Subject: Isolation transformers for outdoor electronic loads

Hello,

We need an enclosed three-phase isolation transformer, 300 a year, for pump and charging stations. The sites have a 400 V, 50 Hz supply without a neutral. Our equipment needs 40 kVA at 400 V (within 2 % at no load), galvanically separate from the mains and with a neutral of its own. The loads are electronic, K-factor up to 20, so the neutral can carry twice the line current. Losses at full sine load should stay under 750 W.

The units stand outdoors in dust and rain, up to 45 °C: IP54. Keep at least 5.5 mm clearance and 6.3 mm creepage at live metal; we test at 3 kV. A short circuit at the output must do no damage before our breaker opens. Hum must not pass into the steel platform.

Each unit must fit within 1100 mm long, 700 mm deep and 1300 mm high, and weigh no more than 500 kg. The platforms have M10 anchors, 426 mm apart along the front and 500 mm front to back. Supply and load cables arrive at the right-hand end, high up, through M50 glands, with cores up to 50 mm². The back faces a wall half a metre away; the front and both ends stay free.

A crane sets the units down, and two sling legs may end up with the whole weight. Once a year an electrician checks the terminals from the front; a 12 mm test finger must then reach nothing live. Routine cleaning should be done from outside, by hand.

Our maker is a sheet-metal and transformer-winding shop. It will not have moulds made for this number, and everything is put together by two fitters with a hoist.

Regards,
Site Power Purchasing

**Design reasoning**

## What the brief comes down to

40 kVA at 400 V is 40,000 / (400 × √3) = 57.7 A in each line. The neutral must bear 115 A. There are three loads to carry: the weight on the anchors, the same weight on two sling legs, and the short-circuit force in the coils. The K20 load heats the copper more than a sine load does, so flux and current density start low.

## Choices that set the layout

| Question | Chosen | Alternative | Why it loses |
|---|---|---|---|
| Core | one three-limb core, 203 kg | three single-phase cores with the same limb section | Each needs a return limb: 348 kg of iron, and a unit of about 585 kg |
| Connection | delta in, star out | star to star | With no supply neutral, uneven loads would shift the output's star point |
| Cooling | filtered air and a fan | sealed box | Even without a fan's 20 W, 620 W through 3.5 m² at about 5.5 W/m²K warms the inside air by 32 K, to 77 °C, before harmonics |
| Lifting | eyebolts on the core frame | lugs on the box | About 350 kg of core and coils would hang from seams in 2 mm sheet |

## Iron and turns

The limbs are 110 mm wide and stacked 114 mm deep, about 120 cm² of net iron. With 116 primary turns the flux density is 400 / (4.44 × 50 × 116 × 0.0120) = 1.29 T. With 67 secondary turns each phase gives 400 × 67/116 = 231 V, or 400 V between lines.

The sheets are 0.3 mm thick and laid five at a time. Their mitres step 10 mm from packet to packet, so solid sheet bridges every joint. Yoke bolts run in insulating sleeves, and a liner parts the core from each clamp. One copper tab earths the core.

## Coils that stay apart and stay put

From the limb outward come a 2 mm wedge, a 3 mm glass former, the 16 mm secondary, a 20 mm air duct, a 2 mm glass barrier, the 16 mm primary and a 1 mm band. That is 60 mm a side, which leaves 10 mm between coils at a limb pitch of 240 mm.

The secondary strip is 11.2 × 4.5 mm and carries 1.14 A/mm². The primary strip is 6.7 × 4.5 mm and carries 33.3 A at 1.10 A/mm². The barrier stands 20 mm proud of both windings. The shortest surface path between them, across a duct stick and over the barrier's edge, is about 28 + 2 + 20 = 50 mm.

I estimate the impedance at 3.3 %, so an output fault draws 57.7 / 0.033 = 1.75 kA, with a peak near 3.4 kA. Over a 280 mm winding that is 3400 × 67 / 0.28 = 814 kA/m, which presses the primary outward at ½μ₀H² = 0.42 MPa. The glass band backs it up. Endwise, four M10 tie rods squeeze the coils between clamps and laminate blocks at 2.4 kN each. Disc springs keep most of that force as the insulation settles.

## From hook to anchor

The eyebolts pull on the upper clamps, the tie rods carry the lower clamps, and base channels and rubber mounts carry the box. If two legs take all 440 kg, each bears 440 × 9.81 / 2 = 2.16 kN. That is only a tenth below the 2.4 kN preload of one rod, so the coils stay squeezed in a steady lift, but a jerk or 0.2 mm of settling can free them. Stronger disc springs are needed, or a sum that shows the yoke bolts' grip taking the rest.

Standing, the weight of core and coils goes through the mounts into two 4 mm channel feet. The mounts sit inside, above the floor, so the box can be anchored solidly while the core floats. They are a captive type, because the box hangs from them during a lift.

## Air, rain and cables

The fan blows in cool air low at the right-hand end. The air rises through the coil ducts and leaves high at the left. At half its free flow of 160 m³/h the air takes about 25 W/K and the walls 19 W/K, so the inside rises by about 640/44 = 15 K (an estimate, at sine load). A thermal switch in each coil starts the fan. A second one, which opens at 120 °C, is there to trip the supply if the fan fails, but isn't wired in the model yet.

The roof overhangs the long walls by 40 mm, which puts its bolts outside the gasket. Solid stops squeeze the roof foam from 8 to 5 mm and the panel foam from 4 to 2.5 mm, 37.5 % each. A 16 mm upstand round the access panel turns runoff aside.

The glands sit 1005 mm up, with an M20 gland between them for the trip cable. The cores then have about 300 mm to fan out before they reach the terminals, which sit behind the front panel.

## Pieces, materials and processes

| Pieces | Material | Process, and what it asks |
|---|---|---|
| Shell, back wall, roof, panel, gutters | DC01, 2 mm | laser and brake; inside radius of one thickness |
| Floor, rim, feet, stiffeners | S235, 4 mm | laser, brake, weld; 1.2 mm floor play for fold tolerance |
| Clamps, terminal plate | S235, 5 mm | laser, brake, weld; legs short enough for a gooseneck punch |
| Base channels, clamp gussets | S235, 4 mm | laser; the channels folded, the gussets welded in |
| Limbs, yokes | grain-oriented steel | sheared strips, stacked by hand |
| Windings | enamelled copper strip | three layers each; rounded corners |
| Formers, barriers, collars, bands | glass and resin | wound |
| Blocks, core pads | GPO-3 laminate | sawn from stock bar |
| Duct sticks, wedges | pultruded GRP | sawn from stock sections |
| Bolt sleeves | filament-wound GRP | sawn from tube |
| Gaskets, clamp liners | EPDM foam, aramid | cut from sheet |
| Earth tab | copper | laser cut, one fold, tinned |
| Rating plate | aluminium | laser cut, lacquered |

With no moulds allowed, every moulded part is bought: filter units, glands, fan, mounts and terminals. Rail, thermal switches, fuse and fasteners are bought too.

## Order of assembly

1. Weld and powder coat the box; fit the threaded inserts and gutters.
2. Stack the lower yoke and limbs; bolt on the lower clamps and base channels.
3. Lower the coils on, wedge them, and lace in the top yoke packet by packet.
4. Fit the upper clamps, tie rods and eyebolts; dip and bake the whole.
5. Only then bolt on the mounts, whose rubber would not survive the oven. Fit the terminals and connect the leads.
6. Lower the active part, 710 × 470 mm in plan, through the 842 × 515 mm mouth. The floor nuts go on under the floor, from the feet's open sides.
7. Fit filters, fan, glands and earth straps; test; close panel and roof.

## Check against the brief

| Target | Verdict |
|---|---|
| 300 a year, no moulds, two fitters | no moulds: met, as no moulded part is our own; assembly hours for two fitters: to be tested |
| 400 V within 2 % | met: 400.2 V by turns ratio |
| 40 kVA at K20 | to be tested; the strips' eddy loss at K20 must be worked out first |
| Isolation, own neutral at 115 A | met: separate windings, 50 mm² lead, 150 A terminal |
| Losses under 750 W | to be tested; estimate 640 W: 215 iron, 405 copper, 20 fan |
| IP54, 45 °C | to be tested |
| Clearance, creepage, 3 kV | met between windings: 50 mm creepage against 6.3, and 16 mm of air beside the switches against 5.5; terminals and the 3 kV to be tested |
| Output short circuit | to be tested; at 1.75 kA the secondary warms by about 9 K a second, so the buyer must be asked how fast the breaker opens |
| Hum | to be tested; mounts rated for 200 kg carry about 90 kg, so they deflect little. Their natural frequency must be worked out against the core's 100 Hz, and softer ones chosen if it is too near |
| 1100 × 700 × 1300 mm | met: 976 × 625 × 1160 mm over glands and bolt heads |
| 500 kg | met: 440 kg |
| Anchors, M50 glands, 50 mm² cores | met: 12 mm holes at 426 × 500 mm, two M50 glands high at the right-hand end, 50 mm² terminals |
| Back towards a wall | met: the back has no opening, and the air enters and leaves at the ends |
| Two sling legs | to be tested in a proof lift at 1.5 times the load: 1.5 × 2.16 = 3.24 kN upward at each of two eyebolts, slings within 30° of plumb. This exceeds a rod's preload, so the springs or the bolts' grip must be settled first, and the coils' clamping checked afterwards |
| Terminals from the front | met: 12 screws free the panel |
| Test finger | to be tested; the fuse holder is a finger-safe type, and the terminals must be ordered as such |
| Cleaning from outside | met: the grilles pull off by hand |

Trade-offs I accept:
- The roof must come off for a lift.
- There is no screen between the windings.

Still open:
- The roof's ends reach about 150 mm past the last bolts, so the foam there is thick and may still be squeezed unevenly. The roof's bending must be worked out, and bolts added nearer the ends if it is too soft.
- Nothing signals a failed fan before the coils run hot. The hot spot would then reach an estimated 145 °C, and the laminate blocks' temperature rating must be confirmed for it. This is why each coil has a second thermal switch, sleeved for the 3 kV test. The three belong in series between two terminals of their own, from which the installer's cable leaves through the M20 gland. The supply breaker needs a 24 V undervoltage release, fed from ahead of it, so that an open switch or a broken wire trips it. The buyer has yet to be asked for this.
- The trip loop's leads inside the unit are still missed. Their lengths and ties have to be worked out among the other leads, and the model doesn't have them. Before release, a heat run must also show that 120 °C at the switch comes before the hot spot reaches the weakest insulation's rating, and isn't reached at full load with the fan running.

design.py (build123d, millimetres) builds the pieces and their assembly, and ends with product, the parts list, where each made piece names the folder of its shop programs. Its other words: bodies: what moves as one, the first standing still; joins: how the copies of a body hold; joints: a tree, each at 0 in the pose drawn; order: each copy with the way it comes from, and how far; show: about six seconds of the product at work; yearly: how many are made in a year; spec: the ratings, loads, sizes and flows of such a product; tools: tool points with their payload; harnesses: wires and cables with their ends, holds and runs, cut to length. Part 1 of 2:

FILE: design.py
"""Enclosed dry-type three-phase isolation transformer: 40 kVA, 400/400 V, Dyn11, IP54."""
from build123d import *


# Enclosure; every square bend has an inside radius of one thickness
LENGTH, DEPTH, HEIGHT = 892, 545, 1150
SHEET, PLATE = 2, 4
BACK_W, BACK_LAP = 830, 15  # between the shell's two rear lips, and the back wall's lap behind each
FLOOR_PLAY = 1.2  # in length and depth, for the tolerance of the shell's folds
ROOF_L, ROOF_D, SKIRT = 902, 625, 38
ROOF_BOLT_PITCH, ROOF_BOLT_Y = 298, 295
RIM_D, MOUTH_L, MOUTH_D = 619, 842, 515
FOAM, STOP = 4, 2.5  # panel and filter gaskets when free; the panel's stops
ROOF_FOAM, ROOF_STOP = 8, 5  # thicker, for the welded rim and the roof's unbolted ends
FOOT_W, FOOT_H, FOOT_X = 70, 80, 213
ANCHOR_Y, SIDE_HOLES, STIFFENER_Y = 250, 20, 176
PANEL_L, PANEL_H, PANEL_Z = 639, 235, 646
SCREW_PITCH, SCREW_ROW = 155, 109
HATCH_L, HATCH_H = 576, 174  # the opening behind the panel
PIN_D, PIN_X = 6, 200  # the unscrewed panel rests on the hatch's sill by two pins
GUTTER_L, GUTTER_H, GUTTER_T = 686, 282, SHEET
FLANGE, UPSTAND = 19, 16
LONG_STUDS, SHORT_STUDS, STUD_EDGE = (-250, 0, 250), (-60, 60), 9
GLAND_D, GLAND_FLATS, GLAND_Y, GLAND_Z = 50, 55, 90, 1005
GLAND_SEAL, GLAND_GAP = 1.5, 1.2  # the rubber washer free and squeezed
TRIP_D = 20  # the gland between the two, for the trip cable
LABEL, LABEL_T, LABEL_Z = 118, 1.5, 863
RIVET_HOLE, RIVET_EDGE, RIVET_DROP = 3.4, 4.5, 20
CLEAR = {4: 4.5, 6: 6.6, 8: 9, 10: 11, 12: 13.5}  # clearance holes by thread
RIVET_NUT = {6: (9.1, 13, 1.5, 21), 12: (16.1, 22, 2, 22)}  # hole, head across and high, length as set

# Filters
GRILLE, GRILLE_EDGE, GRILLE_CROWN, GRILLE_T = 216, 15, 25, 2.4
INLET_Z, LOUVRE_W, LOUVRE_R = 268, 168, 700
SLATS, SLAT_PITCH, SLAT_RISE, SLAT_DEPTH = 9, 19, 18, 12
SILL = -SLATS * SLAT_PITCH / 2
OUTLET_Z, CUTOUT, MAT_T, MAT_Z = 960, 177, 10, 4.5
FILTER_STOP, PAINT = 2.4, 0.5  # the seal at its thinnest; room in the snap for the wall's coat and tolerance
HOUSING, HOUSING_T, HOUSING_DEPTH, RIB_X = CUTOUT - 0.6, 2, 28, 28
HOUSING_FLANGE = GRILLE - 2 * GRILLE_T - 0.8
POCKET = HOUSING - 2 * HOUSING_T + 0.2
TONGUE_Y, TONGUE_W = 72, 14
LATCH_Y = (54, -40)  # unequal, so that the grille latches only with its slats shedding outward
LATCH_W, LATCH_Z, CATCH, CATCH_W, LEAD_IN = 16, -12, 1.5, 7, 1.7
CATCH_X, FLANGE_TOP = POCKET / 2 - CATCH, FILTER_STOP + HOUSING_T
FAN, FAN_T, FAN_BORE = 120, 38, 116
FAN_PITCH, FAN_EARTH_X = 105, 42

# Core and coils
VOLTS, KVA = 400, 40
PRIMARY_TURNS, SECONDARY_TURNS = 116, 67  # 3.45 V a turn; 1.3 T, kept low for K20 harmonic loads; 3.3 % impedance
LINE_AMPS, DELTA_AMPS = round(KVA * 1000 / VOLTS / 3**0.5, 1), round(KVA * 1000 / VOLTS / 3, 1)
LIMB, STACK, LAMINATION = 110, 114, 0.3
PACKET, LAP = 5 * LAMINATION, 10  # sheets that are laid as one, and how far each packet laps the mitres of the next
LIMB_PITCH, WINDOW_H, WINDING_H, COLLAR = 240, 340, 280, 20
WEDGE_T, FORMER_T, BUILD, DUCT, BARRIER_T, BAND_T = 2, 3, 16, 20, 2, 1  # from the limb outward
STICK_W, BLOCK_X, LEAD_X = 10, 40, 12
CLAMP_L, CLAMP_H, CLAMP_W, CLAMP_T, GUSSET_X = 620, 80, 60, 5, 96
LINER_T, PAD_T, TAB_W, TAB_DEPTH = 1, 5, 25, 45
BOLT_Y, ROD_X, EARTH_X, DISCS_H = 93, LIMB_PITCH / 2, 250, 7
YOKE_BOLT_X, YOKE_HOLE, SLEEVE_WALL, INSULATOR_T = (-180, -60, 60, 180), 14, 1, 3
BASE_L, BASE_W, BASE_H = 470, 130, 30
MOUNT_D, MOUNT_H, MOUNT_Y, MOUNT_PITCH, MOUNT_FLANGE, MOUNT_HOLE = 60, 35, 200, 88, 3, 16

# Terminals, on a rail behind the access panel; heights count from the middle of the upper clamps
BOARD_L, BOARD_LOW, BOARD_TOP = 210, -48, 115
RAIL_L, RAIL_H, RAIL_SCREW_X = 250, 7.5, 85
POLE, ENTRY_Z, PICK_OFF_Z, MOUTH = (20, 71, 76), 30, 60, 3  # a power block's width, length and height; its wire entries
FUSE_BLOCK, FAN_BLOCK, END_STOP, FUSE_Z = (10, 71, 56), (8, 56, 46), (10, 50, 36), 46

RIM_Z = HEIGHT - SHEET - ROOF_STOP - PLATE
NUT_SEAL, ROOF_SPACER = STOP - RIVET_NUT[6][2], ROOF_STOP - RIVET_NUT[12][2]  # under the rivet nuts' heads
CORE_L, CORE_H = 2 * LIMB_PITCH + LIMB, WINDOW_H + 2 * LIMB
BASE_TOP = FOOT_H + PLATE + MOUNT_H + PLATE
CORE_Z = BASE_TOP + PAD_T + CORE_H / 2
FRAME_TOP = 2 * CORE_Z - BASE_TOP
COIL_H = WINDING_H + 2 * COLLAR
COIL_Z, COIL_TOP = CORE_Z - COIL_H / 2, CORE_Z + COIL_H / 2
CLAMP_Y, CLAMP_Z = STACK / 2 + LINER_T, (BASE_TOP + CLAMP_H / 2, FRAME_TOP - CLAMP_H / 2)
BLOCK_H = COIL_Z - BASE_TOP - CLAMP_H
LIMB_X = (-LIMB_PITCH, 0, LIMB_PITCH)
SECONDARY_AT = WEDGE_T + FORMER_T  # each layer's distance from the limb
DUCT_AT = SECONDARY_AT + BUILD
PRIMARY_AT = DUCT_AT + DUCT + BARRIER_T
SECONDARY_LEAD, PRIMARY_LEAD = ((x, -STACK / 2 - distance - BUILD / 2) for x, distance in ((LEAD_X, SECONDARY_AT), (-LEAD_X, PRIMARY_AT)))

# Hole patterns, each about the middle of its piece
SIDES = (-1, 1)
ROOF_HOLES = [(i * ROOF_BOLT_PITCH, s * ROOF_BOLT_Y) for s in SIDES for i in (-1, 0, 1)]
PANEL_HOLES = [(i * SCREW_PITCH, j * SCREW_ROW) for j in (-1, 0, 1) for i in range(-2, 3) if j or abs(i) == 2]
LABEL_HOLES = [(s * (LABEL / 2 - RIVET_EDGE), LABEL / 2 - RIVET_DROP) for s in SIDES] + [(0, RIVET_EDGE - LABEL / 2)]
MOUNT_HOLES = [(i * FOOT_X, j * MOUNT_Y) for i in SIDES for j in SIDES]
FAN_HOLES = [(i * FAN_PITCH / 2, j * FAN_PITCH / 2) for i in SIDES for j in SIDES]
FLANGE_HOLES = [(s * MOUNT_PITCH / 2, 0) for s in SIDES]
YOKE_HOLES = [(x, 0) for x in YOKE_BOLT_X]
RAIL_HOLES = [(s * RAIL_SCREW_X, 0) for s in SIDES]
UP = (Align.CENTER, Align.CENTER, Align.MIN)
DOWN = (Align.CENTER, Align.CENTER, Align.MAX)


def on(faces, points, z=0):
    """Seats at these points of each face, z above it. A seat's z axis points out of the work."""
    return [face * Pos(x, y, z) for face in faces for x, y in points]


def behind(seats, grip):
    """The seats on the far side of the work."""
    return [seat * Pos(0, 0, -grip) * Rot(180, 0, 0) for seat in seats]


def at(seats, piece, z=0):
    return [seat * Pos(0, 0, z) * piece for seat in seats]


FRONT, END, HALF_TURN = Rot(90, 0, 0), Location(Plane.YZ.offset(LENGTH / 2)), Rot(0, 0, 180)
BOTH_WAYS = (Location(), HALF_TURN)
HATCH = Pos(0, -DEPTH / 2, PANEL_Z) * FRONT
LONG_GUTTERS = on([HATCH * turn for turn in BOTH_WAYS], [(0, GUTTER_H / 2)])
SHORT_GUTTERS = on([HATCH * turn * Rot(0, 0, 90) for turn in BOTH_WAYS], [(0, GUTTER_L / 2)])
GUTTER_STUDS = (on(LONG_GUTTERS, [(x, -STUD_EDGE) for x in LONG_STUDS])
                + on(SHORT_GUTTERS, [(x, -STUD_EDGE) for x in SHORT_STUDS]))
PANEL_SCREWS = on([HATCH], PANEL_HOLES)
GLANDS = on([END], [(s * GLAND_Y, GLAND_Z) for s in SIDES])
TRIP_GLAND = END * Pos(0, GLAND_Z)
RATING_PLATE = END * Pos(0, LABEL_Z)
LATCHES = [Pos(0, y) * turn for y in LATCH_Y for turn in BOTH_WAYS]
TONGUES = on(BOTH_WAYS, [(0, s * TONGUE_Y) for s in SIDES])
INLET, OUTLET = FILTERS = END * Pos(0, INLET_Z, PAINT), HALF_TURN * END * Pos(0, OUTLET_Z, PAINT)


# ---- Enclosure

def flat(length, width, thickness, corner=0, holes=(), d=0):
    """A plate on z = 0 with round corners and holes of one size."""
    with BuildPart() as p:
        Box(length, width, thickness, align=UP)
        if corner:
            fillet(p.edges().filter_by(Axis.Z), corner)
        if holes:
            with Locations(*holes):
                Hole(d / 2)
    return p.part


def frame(length, width, band, thickness, corner):
    """A band of even width round an opening of length x width."""
    with BuildPart() as p:
        with BuildSketch():
            RectangleRounded(length + 2 * band, width + 2 * band, corner + band)
            RectangleRounded(length, width, corner, mode=Mode.SUBTRACT)
        extrude(amount=thickness)
    return p.part


def ring(bore, outside, height):
    with BuildPart() as p:
        Cylinder(outside / 2, height, align=UP)
        Hole(bore / 2)
    return p.part


def channel(length, web, leg, t=PLATE):
    """Folded plate along x: the web's back on z = 0, the legs toward +z."""
    with BuildPart() as p:
        with BuildSketch(Plane.YZ):
            with Locations((0, leg)):
                RectangleRounded(web, 2 * leg, 2 * t)
                RectangleRounded(web - 2 * t, 2 * (leg - t), t, mode=Mode.SUBTRACT)
            Rectangle(web, 2 * leg, mode=Mode.INTERSECT)
        extrude(amount=length / 2, both=True)
    return p.part


def gusset(web, leg, t):
    """A plate welded across a channel, with a root gap at each leg."""
    with BuildPart() as p:
        Box(leg - t - 2, web - 2 * t - 1, PLATE, align=(Align.MIN, Align.CENTER, Align.MIN))
        chamfer(p.edges().filter_by(Axis.Z).group_by(Axis.X)[0], t + 1)
    return p.part


def make_shell():
    """Front and both end walls, with two lips that the back wall laps behind."""
    with BuildPart() as p:
        add(frame(LENGTH - 2 * SHEET, DEPTH - 2 * SHEET, SHEET, RIM_Z - FOOT_H, SHEET))
        with Locations((0, DEPTH / 2)):
            Box(BACK_W, 4 * SHEET, HEIGHT, align=UP, mode=Mode.SUBTRACT)
        with Locations((0, 0, -FOOT_H)):
            with Locations(*behind([HATCH], 0)):
                add(flat(HATCH_L, HATCH_H, SHEET, 5), mode=Mode.SUBTRACT)
            with Locations(*behind(FILTERS, PAINT)):
                add(flat(CUTOUT, CUTOUT, SHEET), mode=Mode.SUBTRACT)
            for seats, d in ((PANEL_SCREWS, RIVET_NUT[6][0]), (GUTTER_STUDS, CLEAR[6]),
                             (on([RATING_PLATE], LABEL_HOLES), RIVET_HOLE), (GLANDS, GLAND_D + 0.4),  # gland hole M50
                             ([TRIP_GLAND], TRIP_D + 0.4)):  # gland hole M20
                with Locations(*seats):
                    Hole(d / 2, 2 * SHEET)
    return p.part


def make_back_wall():  # stands on the floor
    return flat(BACK_W + 2 * BACK_LAP, RIM_Z - FOOT_H - PLATE, SHEET)


def make_floor():  # it is pushed against the front wall
    with BuildPart() as p:
        with Locations((0, -FLOOR_PLAY / 2)):
            add(flat(LENGTH - 2 * SHEET - FLOOR_PLAY, DEPTH - 2 * SHEET - FLOOR_PLAY, PLATE, SHEET))
        with Locations(*MOUNT_HOLES):
            Hole(MOUNT_HOLE / 2)
    return p.part


def make_rim():
    """The roof's sealing face. It overhangs the long walls, so the roof bolts stay outside the gasket."""
    with BuildPart() as p:
        add(flat(LENGTH, RIM_D, PLATE, 4, ROOF_HOLES, RIVET_NUT[12][0]))
        add(flat(MOUTH_L, MOUTH_D, PLATE, 5), mode=Mode.SUBTRACT)
    return p.part


def make_roof():
    """A tray with its top on z = 0; the four skirts leave a slit at each corner."""
    with BuildPart() as p:
        for plane, span, run in ((Plane.XZ, ROOF_L, ROOF_D), (Plane.YZ, ROOF_D, ROOF_L)):
            with BuildSketch(plane):
                with Locations((0, -SKIRT)):
                    RectangleRounded(span, 2 * SKIRT, 2 * SHEET)
                    RectangleRounded(span - 2 * SHEET, 2 * (SKIRT - SHEET), SHEET, mode=Mode.SUBTRACT)
                Rectangle(span, 2 * SKIRT, mode=Mode.INTERSECT)
            extrude(amount=run / 2 - 2 * SHEET, both=True)
        with Locations(*ROOF_HOLES):
            Hole(CLEAR[12] / 2)
    return p.part


def make_roof_gasket():
    return frame(MOUTH_L + 4, MOUTH_D + 4, 20, ROOF_FOAM, 5)


def make_access_panel():
    return flat(PANEL_L, PANEL_H, SHEET, 2, PANEL_HOLES, CLEAR[6])


def make_panel_gasket():
    return frame(HATCH_L + 2, HATCH_H + 2, 13, FOAM, 5)


def make_foot():
    with BuildPart() as p:
        add(channel(DEPTH, FOOT_H, FOOT_W))
        with BuildSketch(Plane.XZ):  # lower flange: M10 anchors, each with two small holes beside it
            for s in SIDES:
                with Locations((s * ANCHOR_Y, FOOT_W / 2)):
                    Circle(6)
                    with Locations((-s * SIDE_HOLES, 0), (0, SIDE_HOLES)):
                        Circle(3.5)
        extrude(amount=FOOT_H, mode=Mode.SUBTRACT)
        with BuildSketch(Plane.XZ):  # upper flange: the mounts' studs
            with Locations(*[(s * MOUNT_Y, FOOT_W / 2) for s in SIDES]):
                Circle(MOUNT_HOLE / 2)
        extrude(amount=-FOOT_H, mode=Mode.SUBTRACT)
    return p.part


def make_stiffener():
    return gusset(FOOT_H, FOOT_W, PLATE)


def gutter(length, studs, lap=0):
    """Mitred wall flange and upstand, which may lap its neighbour's; the flange's outer edge lies on the x axis."""
    t, tip, mitre = GUTTER_T, length / 2 - 0.3, FLANGE - 1.5 * GUTTER_T
    end = tip - FLANGE - t + lap
    with BuildPart() as p:
        with BuildSketch(Plane.YZ):
            with BuildLine():
                FilletPolyline((0, 0), (-FLANGE - t, 0), (-FLANGE - t, UPSTAND), radius=2 * t)
                offset(amount=t, side=Side.RIGHT)
            make_face()
        extrude(amount=tip, both=True)
        with BuildSketch():
            half = [(end, -2 * FLANGE), (end, -mitre), (tip - mitre, -mitre), (tip, 0)]  # a relief ends each mitre
            Polygon(*half, *[(-x, y) for x, y in reversed(half)], align=None)
        extrude(amount=UPSTAND, mode=Mode.INTERSECT)
        with Locations(*[(x, -STUD_EDGE) for x in studs]):
            Hole(3)
    return p.part


def make_long_gutter():
    return gutter(GUTTER_L, LONG_STUDS, GUTTER_T)


def make_short_gutter():
    return gutter(GUTTER_H, SHORT_STUDS)


def make_rating_plate():
    return flat(LABEL, LABEL, LABEL_T, 5, LABEL_HOLES, RIVET_HOLE + 0.3)


# ---- Filters, bought as catalogue units: the grille's rim and the housing's stops lie on z = 0, just off the wall; y is up

def drafted(width, height, z, amount, xs=(0,), draft=1):
    """Blocks that start at z and narrow along their length."""
    with BuildPart() as p:
        with BuildSketch():
            with Locations(*[(x, 0) for x in xs]):
                Rectangle(width, height)
        extrude(amount=abs(amount), taper=draft)
    return Pos(0, 0, z) * Rot(180 if amount < 0 else 0, 0, 0) * p.part


def bezel(inset):
    """The grille's body, bowed from top to bottom."""
    half, edge = GRILLE / 2, GRILLE_EDGE - inset
    with BuildPart() as p:
        with BuildSketch(Plane.YZ):
            with BuildLine():
                Polyline((-half, edge), (-half, 0), (half, 0), (half, edge))
                ThreePointArc((half, edge), (0, GRILLE_CROWN - inset), (-half, edge))
            make_face()
        extrude(amount=half, both=True)
        add(drafted(GRILLE - 2 * inset, GRILLE - 2 * inset, 0, GRILLE_CROWN + 1), mode=Mode.INTERSECT)
    return p.part


def bezel_hollow():
    with BuildPart() as p:
        add(bezel(GRILLE_T))
        add(drafted(LOUVRE_W + 2 * GRILLE_T, 1 - 2 * SILL, GRILLE_CROWN, MAT_Z - GRILLE_CROWN), mode=Mode.SUBTRACT)
    return p.part


def louvre(section, within):
    """A section of (height, depth under the slats' tips), swept along their bow from side to side."""
    with BuildPart() as p:
        axis = Axis((0, 0, GRILLE_CROWN - LOUVRE_R), (0, 1, 0))
        with BuildSketch(Plane.YZ, mode=Mode.PRIVATE) as s:
            Polygon(*[(y, GRILLE_CROWN - depth) for y, depth in section], align=None)
        revolve(s.sketch.rotate(axis, -10).faces(), axis, 20)
        add(within, mode=Mode.INTERSECT)
    return p.part


def louvre_back():
    """The saw-toothed room behind the slats."""
    teeth = [(SILL + i * SLAT_PITCH + y, GRILLE_T + depth) for i in range(SLATS + 1) for y, depth in ((0, 0), (SLAT_RISE, SLAT_DEPTH))]
    section = [(SILL + 1.2, 30), (SILL + SLAT_RISE / 10, GRILLE_T + SLAT_DEPTH / 10), *teeth[1:], (teeth[-1][0], 30)]
    return louvre(section, drafted(LOUVRE_W + 2 * GRILLE_T + 2, GRILLE, -2, GRILLE_CROWN + 2))


def latch_eye():  # its ramp of 4 in 5 lets a hand pull the grille off
    with BuildPart() as p:
        with BuildSketch(Plane.XZ):
            with Locations((CATCH_X, LATCH_Z)):
                Polygon((-2, 0.8), (-1, 0.8), (2, -1.6), (2, 6), (-2, 6), align=None)
        extrude(amount=CATCH_W / 2 + 0.5, both=True)
    return p.part


def make_grille():
    """A bowed frame round three columns of slats. Four arms latch it into the housing."""
    column = (LOUVRE_W + GRILLE_T) / 3
    arm, eye = drafted(2, LATCH_W, 18, LATCH_Z - 22, [POCKET / 2 - 1.1], 0.6), latch_eye()
    seat = drafted(1.6, 10, 21.5, FLANGE_TOP - 21.5, [POCKET / 2 + 8], 0.6)  # bears on the housing's flange
    gaps = [(SILL + i * SLAT_PITCH + y, depth) for i in range(SLATS)
            for y, depth in ((0.2, 0), (SLAT_RISE - 0.2, SLAT_DEPTH), (SLAT_RISE, 16), (SLAT_PITCH - 0.2, 16))]
    with BuildPart() as p:
        add(bezel(0))
        with Locations((0, 0, GRILLE_CROWN)):  # the ribs run straight across the frame's crown
            Box(LOUVRE_W - 20, -2 * SILL - 2, 6, mode=Mode.SUBTRACT)
        add(louvre([(SILL - 0.5, SLAT_DEPTH), (SILL, 0), (-SILL, 0), (SLAT_RISE - SILL, SLAT_DEPTH)],
                   drafted(LOUVRE_W + 2, GRILLE, 0, GRILLE_CROWN + 1)))
        add(bezel_hollow(), mode=Mode.SUBTRACT)
        add(louvre_back(), mode=Mode.SUBTRACT)
        add(louvre([*gaps, (0.5 - SILL, -10), (SILL, -10)],
                   drafted(column - GRILLE_T, GRILLE, GRILLE_CROWN + 1, -GRILLE_CROWN, (-column, 0, column))),
            mode=Mode.SUBTRACT)
        with Locations(*LATCHES):
            add([arm, seat])
            add(eye, mode=Mode.SUBTRACT)
    return p.part


def guard_gaps(depth):
    """Four sectors of ring-shaped gaps, too narrow for a finger."""
    with BuildPart() as p:
        with BuildSketch():
            for radius in range(FAN_BORE // 2, 10, -9):
                Circle(radius)
                Circle(radius - 7.2, mode=Mode.SUBTRACT)
            with PolarLocations(0, 2, 45, 180):
                Rectangle(FAN, 3, mode=Mode.SUBTRACT)
        extrude(amount=depth)
    return p.part


def make_filter_housing():  # fits the 177 square filter cutout
    x, tip, root = HOUSING / 2, -PAINT - SHEET, 4 - HOUSING_DEPTH
    with BuildPart() as slit:  # frees a tongue on three sides
        with BuildSketch(Plane.YZ.offset(x - 4)):
            with Locations((0, root)):
                Rectangle(TONGUE_W + 3, 1.5 + tip - root, align=(Align.CENTER, Align.MIN))
                Rectangle(TONGUE_W, tip - root, align=(Align.CENTER, Align.MIN), mode=Mode.SUBTRACT)
        extrude(amount=5)
    with BuildPart() as barb:  # springs out behind the wall; a screwdriver releases it from outside, by its finger
        with BuildSketch(Plane.XZ):
            Polygon((x - 1, -12), (CUTOUT / 2 + 0.8, tip - 1), (CUTOUT / 2 + 0.8, tip),
                    (x - 3, tip), (x - 3, 2), (x - 4.5, 2), (x - 4.5, tip - 2), align=None)
        extrude(amount=TONGUE_W / 2, both=True)
    with BuildPart() as catch:  # for a latch of the grille
        with BuildSketch(Plane.XZ):
            with Locations((CATCH_X, LATCH_Z)):
                Polygon((0, 0), (CATCH, 0), (CATCH, 5), (0, 1), align=None)
        extrude(amount=CATCH_W / 2, both=True)
    with BuildPart() as p:
        add(drafted(HOUSING_FLANGE, HOUSING_FLANGE, 0, FLANGE_TOP))
        add(drafted(GRILLE, HOUSING_FLANGE - 2 * HOUSING_T, 0, FILTER_STOP), mode=Mode.SUBTRACT)  # leaves two stops beside the seal
        add(drafted(HOUSING, HOUSING, FILTER_STOP, -FILTER_STOP - HOUSING_DEPTH))
        add(drafted(POCKET, POCKET, FLANGE_TOP, -FILTER_STOP - HOUSING_DEPTH), mode=Mode.SUBTRACT)
        chamfer(p.edges().group_by(Axis.Z)[-1], LEAD_IN)  # leads the grille's arms and rim in
        add(guard_gaps(-HOUSING_DEPTH), mode=Mode.SUBTRACT)
        with Locations(*FAN_HOLES):
            Hole(CLEAR[4] / 2)
        with PolarLocations(0, 2, 0, 180):  # ribs brace the guard and hold the mat off the fan
            add(drafted(1.6, HOUSING - 3, -HOUSING_DEPTH, HOUSING_DEPTH + MAT_Z - MAT_T, (-RIB_X, 0, RIB_X), 0.6))
        with Locations(*TONGUES):
            add(slit.part, mode=Mode.SUBTRACT)
            add(barb.part)
        with Locations(*LATCHES):
            add(catch.part)
            add(drafted(4.4, CATCH_W + 2, -HOUSING_DEPTH, HOUSING_DEPTH + LATCH_Z, [CATCH_X - 0.6]), mode=Mode.SUBTRACT)
    return p.part


def make_filter_mat():
    with BuildPart() as p:
        add(flat(POCKET, POCKET, MAT_T, 1))
        with Locations(*on(LATCHES + TONGUES, [(POCKET / 2, 0)])):
            Box(5, LATCH_W, MAT_T, align=UP, mode=Mode.SUBTRACT)
    return p.part


def make_filter_seal():  # its narrow lip lets a hand press the housing home
    with BuildPart() as p:
        add(frame(CUTOUT + 5, CUTOUT + 5, 6, FOAM, 2))
        chamfer(p.edges().group_by(Axis.Z)[0], 2.4)
    return p.part


# ---- Core and coils

def interleaved(outline):
    """A stack of mitred strips. Its packets are shifted to and fro, so that each bridges the joints of its neighbours."""
    with BuildPart() as pair:
        for s in SIDES:
            with BuildSketch():
                Polygon(*outline(s * LAP / 2), align=None)
            extrude(amount=s * PACKET)
    with BuildPart() as p:
        with Locations(*[(0, 0, i * PACKET) for i in range(1, round(STACK / PACKET), 2)]):
            add(pair.part)
    return p.part


def make_yoke():
    """Mitred at both ends and notched for the centre limb."""
    a, b = CORE_L / 2, LIMB / 2
    strip = [(a, b), (-a, b), (LIMB - a, -b), (-b, -b), (0, 0), (b, -b), (a - LIMB, -b)]
    with BuildPart() as p:
        add(interleaved(lambda shift: [(x + shift, y) for x, y in strip]))
        with Locations((0, b + PAD_T - CLAMP_H / 2)), Locations(*YOKE_HOLES):
            Hole(YOKE_HOLE / 2)
    return p.part


def make_core_limb():
    a, b = CORE_H / 2, LIMB / 2
    return interleaved(lambda shift: [(x, y - shift) for x, y in ((b, -a), (b, a), (-b, a - LIMB), (-b, LIMB - a))])


def make_centre_limb():
    a, b = WINDOW_H / 2, LIMB / 2
    return interleaved(lambda shift: [(s * x, s * y) for s in SIDES for x, y in ((b, a + shift), (shift, a + b), (-b, a - shift))])


def layer(distance, thickness, height=COIL_H):
    """One layer of a coil, at this distance from the limb."""
    return frame(LIMB + 2 * distance, STACK + 2 * distance, thickness, height, distance + 0.5)


def collar(distance, lead):
    """Fills the end margin beside a winding, spreads the blocks' pressure and lets one lead through."""
    with BuildPart() as p:
        add(layer(distance, BUILD, COLLAR))
        with Locations(lead):
            Hole(5.5)
    return p.part


def make_former():
    return layer(WEDGE_T, FORMER_T)


def make_secondary_winding():
    return layer(SECONDARY_AT, BUILD, WINDING_H)


def make_secondary_collar():
    return collar(SECONDARY_AT, SECONDARY_LEAD)


def make_barrier():
    """A rigid tube that carries the primary and stands one collar proud of both windings."""
    return layer(DUCT_AT + DUCT, BARRIER_T)


def make_primary_winding():
    return layer(PRIMARY_AT, BUILD, WINDING_H)


def make_primary_collar():
    return collar(PRIMARY_AT, PRIMARY_LEAD)


def make_coil_band():
    return layer(PRIMARY_AT + BUILD, BAND_T)


def make_duct_stick():
    return flat(STICK_W, DUCT, COIL_H)


def make_coil_wedge():
    """Driven between former and limb."""
    return flat(40, WEDGE_T, COIL_H)


def make_support_block():
    return flat(30, 50, BLOCK_H)


def make_core_pad():
    return flat(100, STACK, PAD_T)


def make_clamp_liner():
    """Insulates the core from a clamp; the notch takes the earth tab."""
    with BuildPart() as p:
        add(flat(CORE_L + LAP, CLAMP_H, LINER_T, 0, YOKE_HOLES, YOKE_HOLE))
        with Locations((0, CLAMP_H / 2)):
            Box(TAB_W + 2, 2 * TAB_DEPTH, LINER_T, align=UP, mode=Mode.SUBTRACT)
    return p.part


def make_earth_tab():
    """The core's one earth: its eye lies on a stud, and the clamp presses its leg on a bared patch of the outer sheet."""
    y = CLAMP_Y - BOLT_Y
    with BuildPart() as p:
        with BuildSketch(Plane.YZ):
            with BuildLine():
                FilletPolyline((TAB_W / 2, 0), (y, 0), (y, -TAB_DEPTH), radius=LINER_T)
                offset(amount=LINER_T, side=Side.RIGHT)
            make_face()
        extrude(amount=TAB_W / 2, both=True)
        Hole(CLEAR[8] / 2)
    return p.part


def make_yoke_clamp():
    """One reversible channel for all four places. The tie rods draw it onto the blocks, then the yoke bolts squeeze the core's laps."""
    with BuildPart() as p:
        add(channel(CLAMP_L, CLAMP_H, CLAMP_W, CLAMP_T))
        with Locations(*YOKE_HOLES):
            Hole(YOKE_HOLE / 2)
        with BuildSketch(Plane.XZ):  # base bolts; tie rods or eyebolts
            for x, d in ((FOOT_X, 10), (ROD_X, 12)):
                with Locations(*[(s * x, BOLT_Y - CLAMP_Y) for s in SIDES]):
                    Circle(CLEAR[d] / 2)
        extrude(amount=CLAMP_H, both=True, mode=Mode.SUBTRACT)
    return p.part


def make_clamp_gusset():
    """Carries the pull of eyebolt and tie rod from flange to flange."""
    return gusset(CLAMP_H, CLAMP_W, CLAMP_T)


def make_base_channel():
    with BuildPart() as p:
        add(channel(BASE_L, BASE_W, BASE_H))
        with GridLocations(2 * BOLT_Y, 0, 2, 1):
            Hole(CLEAR[10] / 2)
        with GridLocations(2 * MOUNT_Y, MOUNT_PITCH, 2, 2):
            Hole(CLEAR[8] / 2)
    return p.part


def make_bolt_sleeve():
    return ring(10.5, 10.5 + 2 * SLEEVE_WALL, 2 * (CLAMP_Y + CLAMP_T) - 1)


def terminal_blank():
    """Slots along the top take ties for the installer's cores; two holes let a socket reach the yoke bolts."""
    with BuildPart() as p:
        with Locations((0, (BOARD_TOP + BOARD_LOW) / 2)):
            add(flat(BOARD_L, BOARD_TOP - BOARD_LOW, CLAMP_T, 5))
        with Locations(*YOKE_HOLES[1:3]):
            Hole(14)
        with Locations((0, BOARD_TOP - 15)), GridLocations(POLE[0], 0, 9, 1):
            add(flat(8, 12, CLAMP_T, 2.5), mode=Mode.SUBTRACT)
    return p.part


def make_terminal_plate():
    with BuildPart() as p:
        add(terminal_blank())
        with Locations(*RAIL_HOLES):  # M5
            Hole(2.5)
    return p.part


# ---- Bought parts

HEXAGON = {4: (7, 2.8, 3.2), 6: (10, 4, 5.2), 8: (13, 5.3, 6.8), 10: (16, 6.4, 8.4), 12: (18, 7.5, 10.8)}  # flats, head, nut
WASHER = {4: (4.3, 9, 0.8), 6: (6.4, 12, 1.6), 8: (8.4, 16, 1.6), 10: (10.5, 20, 2), 12: (13, 30, 2)}  # bore, outside, thickness
BONDED_M6 = (6.7, 11, 1)  # a steel ring round a rubber lip, drawn plain
STUD_FLANGE = 3
W4, W6, W8, W10, W12 = (size[2] for size in WASHER.values())


def hexagon(flats, height, bore=0):
    with BuildPart() as p:
        Cylinder(0.58 * flats, height, align=UP)
        chamfer(p.edges().filter_by(GeomType.CIRCLE), 0.06 * flats)
        with BuildSketch():
            RegularPolygon(flats / 2, 6, major_radius=False)
        extrude(amount=height, mode=Mode.INTERSECT)
        if bore:
            Hole(bore / 2)
    return p.part


def shank(head, d, length):
    with BuildPart() as p:
        add(head)
        Cylinder(d / 2, length, align=DOWN)
    return p.part


def disc(d, height, edge=0):
    with BuildPart() as p:
        Cylinder(d / 2, height, align=UP)
        if edge:
            fillet(p.edges().sort_by(Axis.Z)[-1], edge)
    return p.part


def bolt(d, length):
    return shank(hexagon(*HEXAGON[d][:2]), d, length)


def nut(d):
    return hexagon(HEXAGON[d][0], HEXAGON[d][2], d)


def lock_nut(d):
    return hexagon(HEXAGON[d][0], max(d, 4.2), d)


def pan_screw(d, length):
    return shank(disc(*{4: (8, 3.1, 1.6), 5: (9.5, 3.7, 2)}[d]), d, length)


def rivet(head, hole, length, grip):
    """As set: the body fills its hole and bulges behind the work."""
    with BuildPart() as p:
        add(shank(head, hole, length))
        with Locations((0, 0, -grip)):
            Cylinder(0.65 * hole, 2, align=DOWN)
    return p.part


def rivet_nut(d, grip, bore_depth):
    """Its head and the ring under it are the stop that keeps the gasket from being crushed."""
    hole, head, height, length = RIVET_NUT[d]
    with BuildPart() as p:
        add(rivet(disc(head, height), hole, length, grip))
        Hole(d / 2 + 0.5, grip + 2)
        Hole(d / 2, bore_depth)
    return p.part


def earth_stud(length):
    """Its wide flange is masked from the paint and is the lug's contact face."""
    with BuildPart() as p:
        Cylinder(8, STUD_FLANGE, align=UP)
        Cylinder(4, STUD_FLANGE + length, align=UP)
    return p.part


def make_gland():
    with BuildPart() as p:
        with BuildSketch(Plane.XZ) as s:  # M50 x 1.5 spigot, body, neck, cap and nose
            r = GLAND_D / 2
            Polygon((19, -14), (r, -14), (r, 0), (30.5, 0), (30.5, 10), (28, 12), (r, 12), (r, 22), (27, 22), (30.5, 24),
                    (30.5, 43), (26.5, 45), (26.5, 53), (22.5, 53), (22.5, 57), (19, 57), align=None)
            fillet([v for v in s.vertices() if (v.X, v.Y) in ((26.5, 53), (22.5, 57))], 2)
        revolve(axis=Axis.Z)
        with BuildSketch(Plane.XY.offset(2)):  # spanner flats
            Circle(35)
            RegularPolygon(GLAND_FLATS / 2, 6, major_radius=False, rotation=30, mode=Mode.SUBTRACT)
        extrude(amount=45, mode=Mode.SUBTRACT)
        with Locations((0, 0, 6.5)), PolarLocations(GLAND_FLATS / 2, 6):  # cored pockets
            Box(6, 21, 5, mode=Mode.SUBTRACT)
        Cylinder(20, 1, align=DOWN)  # dust disc, knocked out for the cable
    return p.part


def make_trip_gland():
    with BuildPart() as p:
        add(shank(hexagon(24, 8), TRIP_D, 10))
        Cylinder(10, 12, align=UP)
        with Locations((0, 0, 10)):
            add(hexagon(24, 16))
        Hole(6)
        Cylinder(6.5, 1, align=DOWN)  # dust disc, knocked out for the cable
    return p.part


def make_locknut():
    with BuildPart() as p:
        with BuildSketch():
            RegularPolygon(30, 6, major_radius=False)
        extrude(amount=8)
        Hole(GLAND_D / 2)
    return p.part


def make_mount():
    """Its steel bell and flange interlock inside the rubber, so it bears lifting and road shocks. The stud's point finds the floor's hole."""
    with BuildPart() as p:
        add(shank(disc(MOUNT_D, MOUNT_H), 12, 35))
        chamfer(p.edges().sort_by(Axis.Z)[0], 4)
        with Locations((0, 0, MOUNT_H - MOUNT_FLANGE)):
            add(flat(MOUNT_PITCH + 22, MOUNT_D + 4, MOUNT_FLANGE, 20, FLANGE_HOLES, CLEAR[8]))
    return p.part


def make_eyebolt():
    with BuildPart() as p:
        add(shank(disc(30, 10, 3), 12, 20.5))
        with Locations((0, 0, 27.5)):
            Torus(21, 6, rotation=(90, 0, 0))
    return p.part


def make_fan_frame():
    """Blows toward +z, where four struts carry the motor."""
    with BuildPart() as p:
        add(flat(FAN, FAN, FAN_T, 6, FAN_HOLES, CLEAR[4]))
        Hole(FAN_BORE / 2)
        with Locations((0, 0, FAN_T)):
            Cylinder(27, 6, align=DOWN)
            with PolarLocations(0, 2, 45, 180):
                Box(FAN, 6, 4, align=DOWN)
        with Locations(Pos(FAN_EARTH_X, -FAN / 2, FAN_T / 2) * FRONT):  # M4 earth point
            Hole(2, 9)
    return p.part


def make_fan_rotor():
    with BuildPart() as p:
        with Locations((0, 0, 14)), PolarLocations(38, 5):
            Box(40, 38, 1.5, rotation=(-35, 0, 0))
        Cylinder(FAN_BORE / 2 - 2, 29, align=UP, mode=Mode.INTERSECT)
        Cylinder(27, 29, align=UP)
    return p.part


def make_fan_guard():
    with BuildPart() as p:
        add(flat(FAN, FAN, 1, 6, FAN_HOLES, CLEAR[4]))
        add(guard_gaps(1), mode=Mode.SUBTRACT)
    return p.part


def make_terminal_rail():  # DIN rail 35 x 7.5, IEC 60715
    half = [(12.5, 1), (12.5, RAIL_H), (17.5, RAIL_H), (17.5, RAIL_H - 1), (13.5, RAIL_H - 1), (13.5, 0)]
    with BuildPart() as p:
        with BuildSketch(Plane.YZ):
            Polygon(*half, *[(-y, z) for y, z in reversed(half)], align=None)
        extrude(amount=RAIL_L / 2, both=True)
        with BuildSketch(), GridLocations(25, 0, RAIL_L // 25, 1):
            SlotOverall(15, 5.3)
        extrude(amount=1, mode=Mode.SUBTRACT)
    return p.part


def rail_block(width, length, height, *entries):
    """A DIN foot whose floor lies on z = 0, two screw wells in front, and at each end entries of (width, height, z)."""
    with BuildPart() as p:
        Box(width, length, height, align=UP)
        chamfer(p.edges().filter_by(Axis.X).group_by(Axis.Z)[-1], 4)
        Box(width, 44, 3.5, align=DOWN)
        Box(width, 35.3, 1.2, align=DOWN, mode=Mode.SUBTRACT)
        Box(width, 32.6, 3.5, align=DOWN, mode=Mode.SUBTRACT)
        with Locations((0, 0, height)), GridLocations(0, length - 26, 1, 2):
            Hole(width / 4, 6)
        for w, h, z in entries:  # only their mouths are drawn
            with Locations((0, 0, z)), GridLocations(0, length, 1, 2):
                Box(w, 2 * MOUTH, h, mode=Mode.SUBTRACT)
    return p.part


def make_terminal_block():
    return rail_block(*POLE, (11.8, 18, ENTRY_Z), (4, 4, PICK_OFF_Z))


def make_fuse():
    with BuildPart() as p:
        with Locations((0, 0, FUSE_Z)):
            Cylinder(6.35 / 2, 31.8, rotation=(90, 0, 0))
    return p.part


def make_fuse_holder():  # its carrier and spring clips are drawn as a slot too narrow for a finger
    with BuildPart() as p:
        add(rail_block(*FUSE_BLOCK, (5, 6, ENTRY_Z)))
        with Locations((0, 0, FUSE_Z)):
            Box(5.5, 33, FUSE_Z, align=UP, mode=Mode.SUBTRACT)
        add(make_fuse(), mode=Mode.SUBTRACT)
    return p.part


# ---- Where everything sits
# Seals are drawn free and reach into the faces that squeeze them; nuts are drawn run down, without their lugs' thickness

FEET = [turn * Pos(-FOOT_X - FOOT_W / 2, 0, FOOT_H / 2) * Location(Plane.YZ) for turn in BOTH_WAYS]
STIFFENERS = [seat * Rot(0, -90, 0) for seat in on(FEET, [(s * STIFFENER_Y + PLATE / 2, 0) for s in SIDES], PLATE)]
ROOF_BOLTS, ROOF_NUTS = (on([Pos(0, 0, z)], ROOF_HOLES) for z in (HEIGHT, RIM_Z + PLATE))
MOUNTS = on([Pos(0, 0, FOOT_H + PLATE)], MOUNT_HOLES)
MOUNT_NUTS = on(MOUNTS, FLANGE_HOLES, MOUNT_H + PLATE)
COILS = [Pos(x, 0, COIL_Z) for x in LIMB_X]
COIL_ENDS = [coil * Pos(0, 0, z) for coil in COILS for z in (0, COIL_H - COLLAR)]
LIMB_FACES = [coil * Rot(0, 0, 90 * i) * Pos(0, (STACK, LIMB)[i % 2] / 2) for coil in COILS for i in range(4)]
STICKS = on(LIMB_FACES, [(s * (LIMB - STICK_W) / 2, DUCT_AT + DUCT / 2) for s in SIDES])
BLOCKS = on(COILS, [(i * BLOCK_X, j * BOLT_Y) for i in SIDES for j in SIDES])
CORE_BACK = Pos(0, STACK / 2, CORE_Z) * FRONT
CORE_HALVES = [CORE_BACK * HALF_TURN, CORE_BACK]
CLAMPS = [turn * Pos(0, -CLAMP_Y, z) * FRONT for z in CLAMP_Z for turn in BOTH_WAYS]
GUSSETS = [seat * Rot(0, -90, 0) for seat in on(CLAMPS, [(s * GUSSET_X + PLATE / 2, 0) for s in SIDES], CLAMP_T)]
YOKE_BOLTS = on(CLAMPS[::2], YOKE_HOLES, CLAMP_T)
YOKE_NUTS = behind(YOKE_BOLTS, 2 * (CLAMP_Y + CLAMP_T))  # insulated: a bolt is earthed by its head and closes no turn round the flux
BASE_NUTS, EYEBOLTS, ROD_TOPS = (on([Pos(0, 0, z)], [(i * x, j * BOLT_Y) for j in SIDES for i in SIDES]) for x, z in
                                 ((FOOT_X, BASE_TOP + CLAMP_T), (ROD_X, FRAME_TOP), (ROD_X, FRAME_TOP - CLAMP_H + CLAMP_T)))
BASE_BOLTS = behind(BASE_NUTS, CLAMP_T + PLATE)
ROD_FEET = behind(ROD_TOPS, COIL_H + 2 * (BLOCK_H + CLAMP_T))
RAIL = CLAMPS[2] * Pos(0, 0, CLAMP_W + CLAMP_T)
ROW = [END_STOP, FAN_BLOCK, FAN_BLOCK, *8 * [POLE], FUSE_BLOCK, FAN_BLOCK, FAN_BLOCK, END_STOP]  # the first two blocks are the trip's
WIDTHS = [size[0] for size in ROW]
ON_RAIL = on([RAIL], [((sum(WIDTHS[:i]) - sum(WIDTHS[i + 1:])) / 2 - FAN_BLOCK[0], 0) for i in range(len(ROW))], RAIL_H)
TRIP_TERMINALS = ON_RAIL[1:3]
TERMINALS, PE, FUSE, FAN_TERMINALS = ON_RAIL[3:10], ON_RAIL[10], ON_RAIL[11], ON_RAIL[12:14]  # U1, V1, W1, U2, V2, W2, N2
SWITCHES = on(COILS, [(0, -STACK / 2 - DUCT_AT - 2)], COLLAR + WINDING_H)  # in the ducts, at the top of each secondary
TRIP_SWITCHES = on(SWITCHES, [(-15, 0)])
FAN_SEAT, = behind([INLET], HOUSING_DEPTH)
FAN_SCREWS = on([INLET], FAN_HOLES, HOUSING_T - HOUSING_DEPTH)
FAN_EARTH = FAN_SEAT * Pos(FAN_EARTH_X, -FAN / 2, FAN_T / 2) * FRONT
EARTH = Pos(EARTH_X, -BOLT_Y, FRAME_TOP + STUD_FLANGE)  # stud M8; its second nut takes the load cable's earth and a link from N2
EARTH_STUDS = (behind(on([END], [(-BOLT_Y, 730), (-200, 1080), (FAN_EARTH_X, 400)]) + [HATCH * Pos(390, 40)], SHEET)  # on the shell
               + behind([HATCH * Pos(260, 40, STOP), Pos(280, -200, HEIGHT - SHEET)], 0)  # on panel and roof
               + [Pos(0, s * BOLT_Y, FRAME_TOP) for s in SIDES])  # on the upper clamps
*LUGS, TAB = on(EARTH_STUDS, [(0, 0)], STUD_FLANGE)
EARTH_NUTS = [*LUGS, TAB * Pos(0, 0, LINER_T), EARTH, EARTH * Pos(0, 0, W8 + HEXAGON[8][2])]

if __name__ == "__main__":
    washer4, washer6, washer8, washer10, washer12 = (ring(*size) for size in WASHER.values())
    assembly = Compound(children=[
        Pos(0, 0, FOOT_H) * make_shell(),  # Shell-1
        Pos(0, DEPTH / 2 - SHEET, (FOOT_H + PLATE + RIM_Z) / 2) * FRONT * make_back_wall(),  # Back wall-1
        Pos(0, 0, FOOT_H) * make_floor(),  # Floor-1
        Pos(0, 0, RIM_Z) * make_rim(),  # Rim-1
        *at(FEET, make_foot()),  # Foot
        *at(STIFFENERS, make_stiffener()),  # Stiffener
        Pos(0, 0, HEIGHT) * make_roof(),  # Roof-1
        Pos(0, 0, HEIGHT - SHEET / 2 - ROOF_FOAM) * make_roof_gasket(),  # Roof gasket-1
        *at(ROOF_NUTS, ring(RIVET_NUT[12][0], 24, ROOF_SPACER)),  # Roof spacer
        *at(ROOF_NUTS, rivet_nut(12, ROOF_SPACER + PLATE, 25), ROOF_SPACER),  # Roof nut
        *at(ROOF_BOLTS, washer12),  # Roof washer
        *at(ROOF_BOLTS, bolt(12, 30), W12),  # Roof bolt
        HATCH * Pos(0, 0, STOP) * make_access_panel(),  # Access panel-1
        *at(on([HATCH], [(s * PIN_X, (PIN_D - HATCH_H) / 2 + 0.2) for s in SIDES]), disc(PIN_D, 12), STOP - 12),  # Panel pin
        HATCH * Pos(0, 0, (STOP - FOAM) / 2) * make_panel_gasket(),  # Panel gasket-1
        *at(PANEL_SCREWS, ring(9.3, 13.3, NUT_SEAL)),  # Wall washer
        *at(PANEL_SCREWS, rivet_nut(6, NUT_SEAL + SHEET, 18), NUT_SEAL),  # Panel nut
        *at(PANEL_SCREWS, washer6, STOP + SHEET),  # Panel washer
        *at(PANEL_SCREWS, bolt(6, 20), STOP + SHEET + W6),  # Panel screw
        *at(LONG_GUTTERS, make_long_gutter()),  # Long gutter
        *at(SHORT_GUTTERS, make_short_gutter()),  # Short gutter
        *at(GUTTER_STUDS, shank(disc(8.2, 0.2), 6, 15), GUTTER_T),  # Gutter stud
        *at(behind(GUTTER_STUDS, SHEET), ring(*BONDED_M6)),  # Gutter washer
        *at(behind(GUTTER_STUDS, SHEET), lock_nut(6), BONDED_M6[2]),  # Gutter nut
        *at(GLANDS, ring(GLAND_D, 60, GLAND_SEAL)),  # Gland seal
        *at(GLANDS, make_gland(), GLAND_GAP),  # Cable gland
        *at(behind(GLANDS, SHEET), make_locknut()),  # Gland locknut
        TRIP_GLAND * make_trip_gland(),  # Trip gland-1
        *at(behind([TRIP_GLAND], SHEET), hexagon(27, 6, TRIP_D)),  # Trip locknut
        RATING_PLATE * make_rating_plate(),  # Rating plate-1
        *at(on([RATING_PLATE], LABEL_HOLES), rivet(disc(6.3, 1.1, 0.9), RIVET_HOLE, 8, LABEL_T + SHEET), LABEL_T),  # Plate rivet
        *at(FILTERS, make_filter_housing()),  # Filter housing
        *at(FILTERS, make_filter_seal(), FILTER_STOP - FOAM),  # Filter seal
        *at(FILTERS, make_filter_mat(), MAT_Z - MAT_T),  # Filter mat
        *at(FILTERS, make_grille()),  # Grille
        FAN_SEAT * make_fan_frame(),  # Fan frame-1
        FAN_SEAT * Pos(0, 0, 2.9) * make_fan_rotor(),  # Fan rotor-1
        FAN_SEAT * Pos(0, 0, FAN_T) * make_fan_guard(),  # Fan guard-1
        *at(FAN_SCREWS, washer4),  # Fan washer
        *at(FAN_SCREWS, shank(disc(7, 4), 4, 50), W4),  # Fan screw
        *at(behind(FAN_SCREWS, HOUSING_T + FAN_T + 1), lock_nut(4)),  # Fan nut
        FAN_EARTH * washer4,  # Fan earth washer-1
        FAN_EARTH * Pos(0, 0, W4) * pan_screw(4, 8),  # Fan earth screw-1
        *at(MOUNTS, make_mount()),  # Mount
        *at(behind(MOUNTS, 2 * PLATE), washer12),  # Floor washer
        *at(behind(MOUNTS, 2 * PLATE), lock_nut(12), W12),  # Floor nut
        *at(behind(MOUNT_NUTS, PLATE + MOUNT_FLANGE), bolt(8, 20)),  # Mount bolt
        *at(MOUNT_NUTS, washer8),  # Mount washer
        *at(MOUNT_NUTS, lock_nut(8), W8),  # Mount nut
        *at([Pos(s * FOOT_X, 0, BASE_TOP) * Rot(180, 0, 90) for s in SIDES], make_base_channel()),  # Base channel
        *at([Pos(s * FOOT_X, 0, BASE_TOP) for s in SIDES], make_core_pad()),  # Core pad
        *at(BASE_BOLTS + BASE_NUTS, washer10),  # Base washer
        *at(BASE_BOLTS, bolt(10, 30), W10),  # Base bolt
        *at(BASE_NUTS, lock_nut(10), W10),  # Base nut
        *at(on(CORE_HALVES, [(0, (CORE_H - LIMB) / 2)]), make_yoke()),  # Yoke
        *at(on(CORE_HALVES, [(LIMB_PITCH, 0)]), make_core_limb()),  # Core limb
        CORE_BACK * make_centre_limb(),  # Centre limb-1
        *at(CLAMPS, make_clamp_liner(), -LINER_T),  # Clamp liner
        TAB * make_earth_tab(),  # Earth tab-1
        *at(CLAMPS, make_yoke_clamp()),  # Yoke clamp
        *at(GUSSETS, make_clamp_gusset()),  # Clamp gusset
        *at(behind(YOKE_BOLTS, 0), make_bolt_sleeve(), 0.5),  # Bolt sleeve
        *at(YOKE_BOLTS, washer10),  # Yoke washer
        *at(YOKE_BOLTS, bolt(10, 150), W10),  # Yoke bolt
        *at(YOKE_NUTS, ring(10.5, 20, INSULATOR_T)),  # Insulating washer
        *at(YOKE_NUTS, washer10, INSULATOR_T),  # Yoke washer
        *at(YOKE_NUTS, lock_nut(10), INSULATOR_T + W10),  # Yoke nut
        *at(on(LIMB_FACES, [(0, WEDGE_T / 2)]), make_coil_wedge()),  # Coil wedge
        *at(COILS, make_former()),  # Former
        *at(COILS, make_secondary_winding(), COLLAR),  # Secondary winding
        *at(COIL_ENDS, make_secondary_collar()),  # Secondary collar
        *at(STICKS, make_duct_stick()),  # Duct stick
        *at(COILS, make_barrier()),  # Barrier
        *at(COILS, make_primary_winding(), COLLAR),  # Primary winding
        *at(COIL_ENDS, make_primary_collar()),  # Primary collar
        *at(COILS, make_coil_band()),  # Coil band
        *at(BLOCKS, make_support_block(), -BLOCK_H),  # Support block
        *at(BLOCKS, make_support_block(), COIL_H),  # Support block
        *at(ROD_TOPS, Cylinder(5, 460, align=DOWN), 16),  # Tie rod
        *at(ROD_TOPS + ROD_FEET, washer10),  # Rod washer
        *at(ROD_FEET, ring(10.2, 28, DISCS_H), W10),  # Disc spring stack
        *at(ROD_TOPS + on(ROD_FEET, [(0, 0)], DISCS_H), lock_nut(10), W10),  # Rod nut
        *at(EYEBOLTS, make_eyebolt()),  # Eyebolt
        *at(behind(EYEBOLTS, CLAMP_T), lock_nut(12)),  # Eyebolt nut
        RAIL * Pos(0, 0, -CLAMP_T) * make_terminal_plate(),  # Terminal plate-1
        RAIL * make_terminal_rail(),  # Terminal rail-1
        *at(on([RAIL], RAIL_HOLES), pan_screw(5, 8), 1),  # Rail screw

        *at(TERMINALS, make_terminal_block()),  # Terminal block
        PE * make_terminal_block(),  # Earth block-1
        *at(FAN_TERMINALS, rail_block(*FAN_BLOCK, (4, 20, ENTRY_Z))),  # Fan terminal
        *at(TRIP_TERMINALS, rail_block(*FAN_BLOCK, (4, 20, ENTRY_Z))),  # Trip terminal
        *at([ON_RAIL[0], ON_RAIL[-1]], rail_block(*END_STOP)),  # End stop
        FUSE * make_fuse_holder(),  # Fuse holder-1
        FUSE * make_fuse(),  # Fuse-1
        *at(SWITCHES, Box(9, 4, 20, align=DOWN)),  # Thermal switch
        *at(TRIP_SWITCHES, Box(9, 4, 20, align=DOWN)),  # Trip switch
        *at([EARTH], earth_stud(35), -STUD_FLANGE),  # Earth terminal
        *at(EARTH_STUDS, earth_stud(15)),  # Earth stud
        *at(EARTH_NUTS, washer8),  # Earth washer
        *at(EARTH_NUTS, nut(8), W8),  # Earth nut
    ])


# ---- Pieces, joins, order of assembly and wiring

X, Y, Z = Vector(1, 0, 0), Vector(0, 1, 0), Vector(0, 0, 1)
GREY, VARNISH, LAMINATE = "#d7d8d6 paint", "#a3232b paint", "#b5482f plastic"  # RAL 7035 outside


def n(piece, last=1, first=1):
    """The names of a run of copies."""
    return [f"{piece}-{i}" for i in range(first, last + 1)]


def put(way, travel, *lots):
    """One step for each lot of copies, all from the same side."""
    return [{"put": lot, "from": way, "travel": travel} for lot in lots]


def tuck(way, side, *lots):
    """As put, inside a channel: in by its open side, then onto the thread."""
    return [{"put": lot, "path": [30 * way, 100 * side]} for lot in lots]


def wound(*lots):
    return [{"put": lot, "in_place": "wound"} for lot in lots]


def group(name, first, *steps):
    return {"group": name, "steps": [{"put": first}, *steps]}


def made(material, finish, *names):
    return {name: {"folder": name.lower().replace(" ", "_"), "material": material, "finish": finish} for name in names}


def bought(what, *names, **more):
    return {name: {"bought": what, **more} for name in names}


def thread(male, d, start, end):
    pitch = {4: 0.7, 5: 0.8, 6: 1, 8: 1.25, 10: 1.5, 12: 1.75, 20: 1.5, 50: 1.5}[d]
    return {"male": male, "d": d, "pitch": pitch, "from": [0, 0, start], "to": [0, 0, end]}


def lock_nuts(d, *names, **more):
    return bought(f"all-metal lock nut DIN 6925 M{d}", *names, **more, threads=[thread(False, d, 0, d)])


def spot(seat, x=0, y=0, z=0):
    return (seat * Pos(x, y, z)).position


def end(copy, by, point, out, **more):
    return {"on": copy, "by": by, "at": point, "out": out, **more}


def single(name, net, wire, amps, start, finish, *way, holds=None, after="Fuse-1"):
    """A harness of one wire."""
    return {"name": name, "after": after, "ends": {"a": start, "b": finish}, "holds": holds or {}, "runs": [["a", *way, "b"]],
            "wires": [[net, "a.1", "b.1", wire, amps]]}


STAINLESS = {"material": "stainless steel 304", "finish": "stainless steel"}
ZINC = {"material": "bolt steel 23MnB4", "finish": "zinc steel"}
GLAND_PA = {"material": "PA6", "finish": "#d5d5cb plastic"}
RAIL_PA = {"material": "PA6 V0", "finish": "#8a8a8a plastic"}
FILTER = "snap-in enclosure filter IP54 for a 177 cutout and a 120 fan"
pieces = {
    **made("steel DC01", GREY, "Shell", "Back wall", "Roof", "Access panel", "Long gutter", "Short gutter"),
    **made("mild steel S235", GREY, "Floor", "Rim", "Foot", "Stiffener"),
    **made("mild steel S235", VARNISH, "Yoke clamp", "Clamp gusset", "Base channel"),
    "Terminal plate": {"folder": "terminal_plate", "material": "mild steel S235", "finish": VARNISH,
                       "threads": [{**thread(False, 5, 0, 0), "from": [x, y, CLAMP_T], "to": [x, y, 0]} for x, y in RAIL_HOLES]},
    **made("aluminium 5052-H32", "#a4a6ab paint", "Rating plate"),
    **made("foam", "black rubber", "Roof gasket", "Panel gasket"),  # closed-cell EPDM sponge
    **made("grain-oriented electrical steel", VARNISH, "Yoke", "Core limb", "Centre limb"),
    **made("copper winding", "copper", "Primary winding", "Secondary winding"),
    **made("insulation winding", "#d9c58c plastic", "Former", "Barrier", "Secondary collar", "Primary collar", "Coil band"),  # glass and resin
    **made("aramid paper", "#e6e0c8 plastic", "Clamp liner"),
    **made("pultruded GRP", "#e6e0c8 plastic", "Duct stick", "Coil wedge"),
    **made("filament-wound GRP", "#9db58a plastic", "Bolt sleeve"),
    **made("GPO-3 laminate", LAMINATE, "Support block", "Core pad"),
    **made("copper ETP", "tin", "Earth tab"),
    **bought(f"{FILTER}: housing", "Filter housing", material="PC-ABS V0", finish="#9090a0 plastic"),
    **bought(f"{FILTER}: UV-stabilised grille", "Grille", material="PC V0", finish="#9090a0 plastic"),
    **bought(f"{FILTER}: mat", "Filter mat", material="felt", finish="white"),  # open polyester filter fleece
    **bought(f"{FILTER}: seal", "Filter seal", material="foam", finish="black rubber"),
    **bought("ISO4017 M12x30", "Roof bolt", **STAINLESS),
    **bought("ISO4017 M6x20", "Panel screw", **STAINLESS),
    **bought("ISO4017 M8x20", "Mount bolt"),
    **bought("ISO4017 M10x30", "Base bolt"),
    **bought("ISO4017 M10x150", "Yoke bolt"),
    **bought("ROD M10x460", "Tie rod"),
    **bought("ISO4762 M4x50", "Fan screw"),
    **bought("ISO7045 M4x8", "Fan earth screw"),
    **bought("ISO7045 M5x8", "Rail screw"),
    **bought("ISO4032 M8", "Earth nut"),
    **lock_nuts(4, "Fan nut", **ZINC),
    **lock_nuts(6, "Gutter nut", **ZINC),
    **lock_nuts(8, "Mount nut", **ZINC),
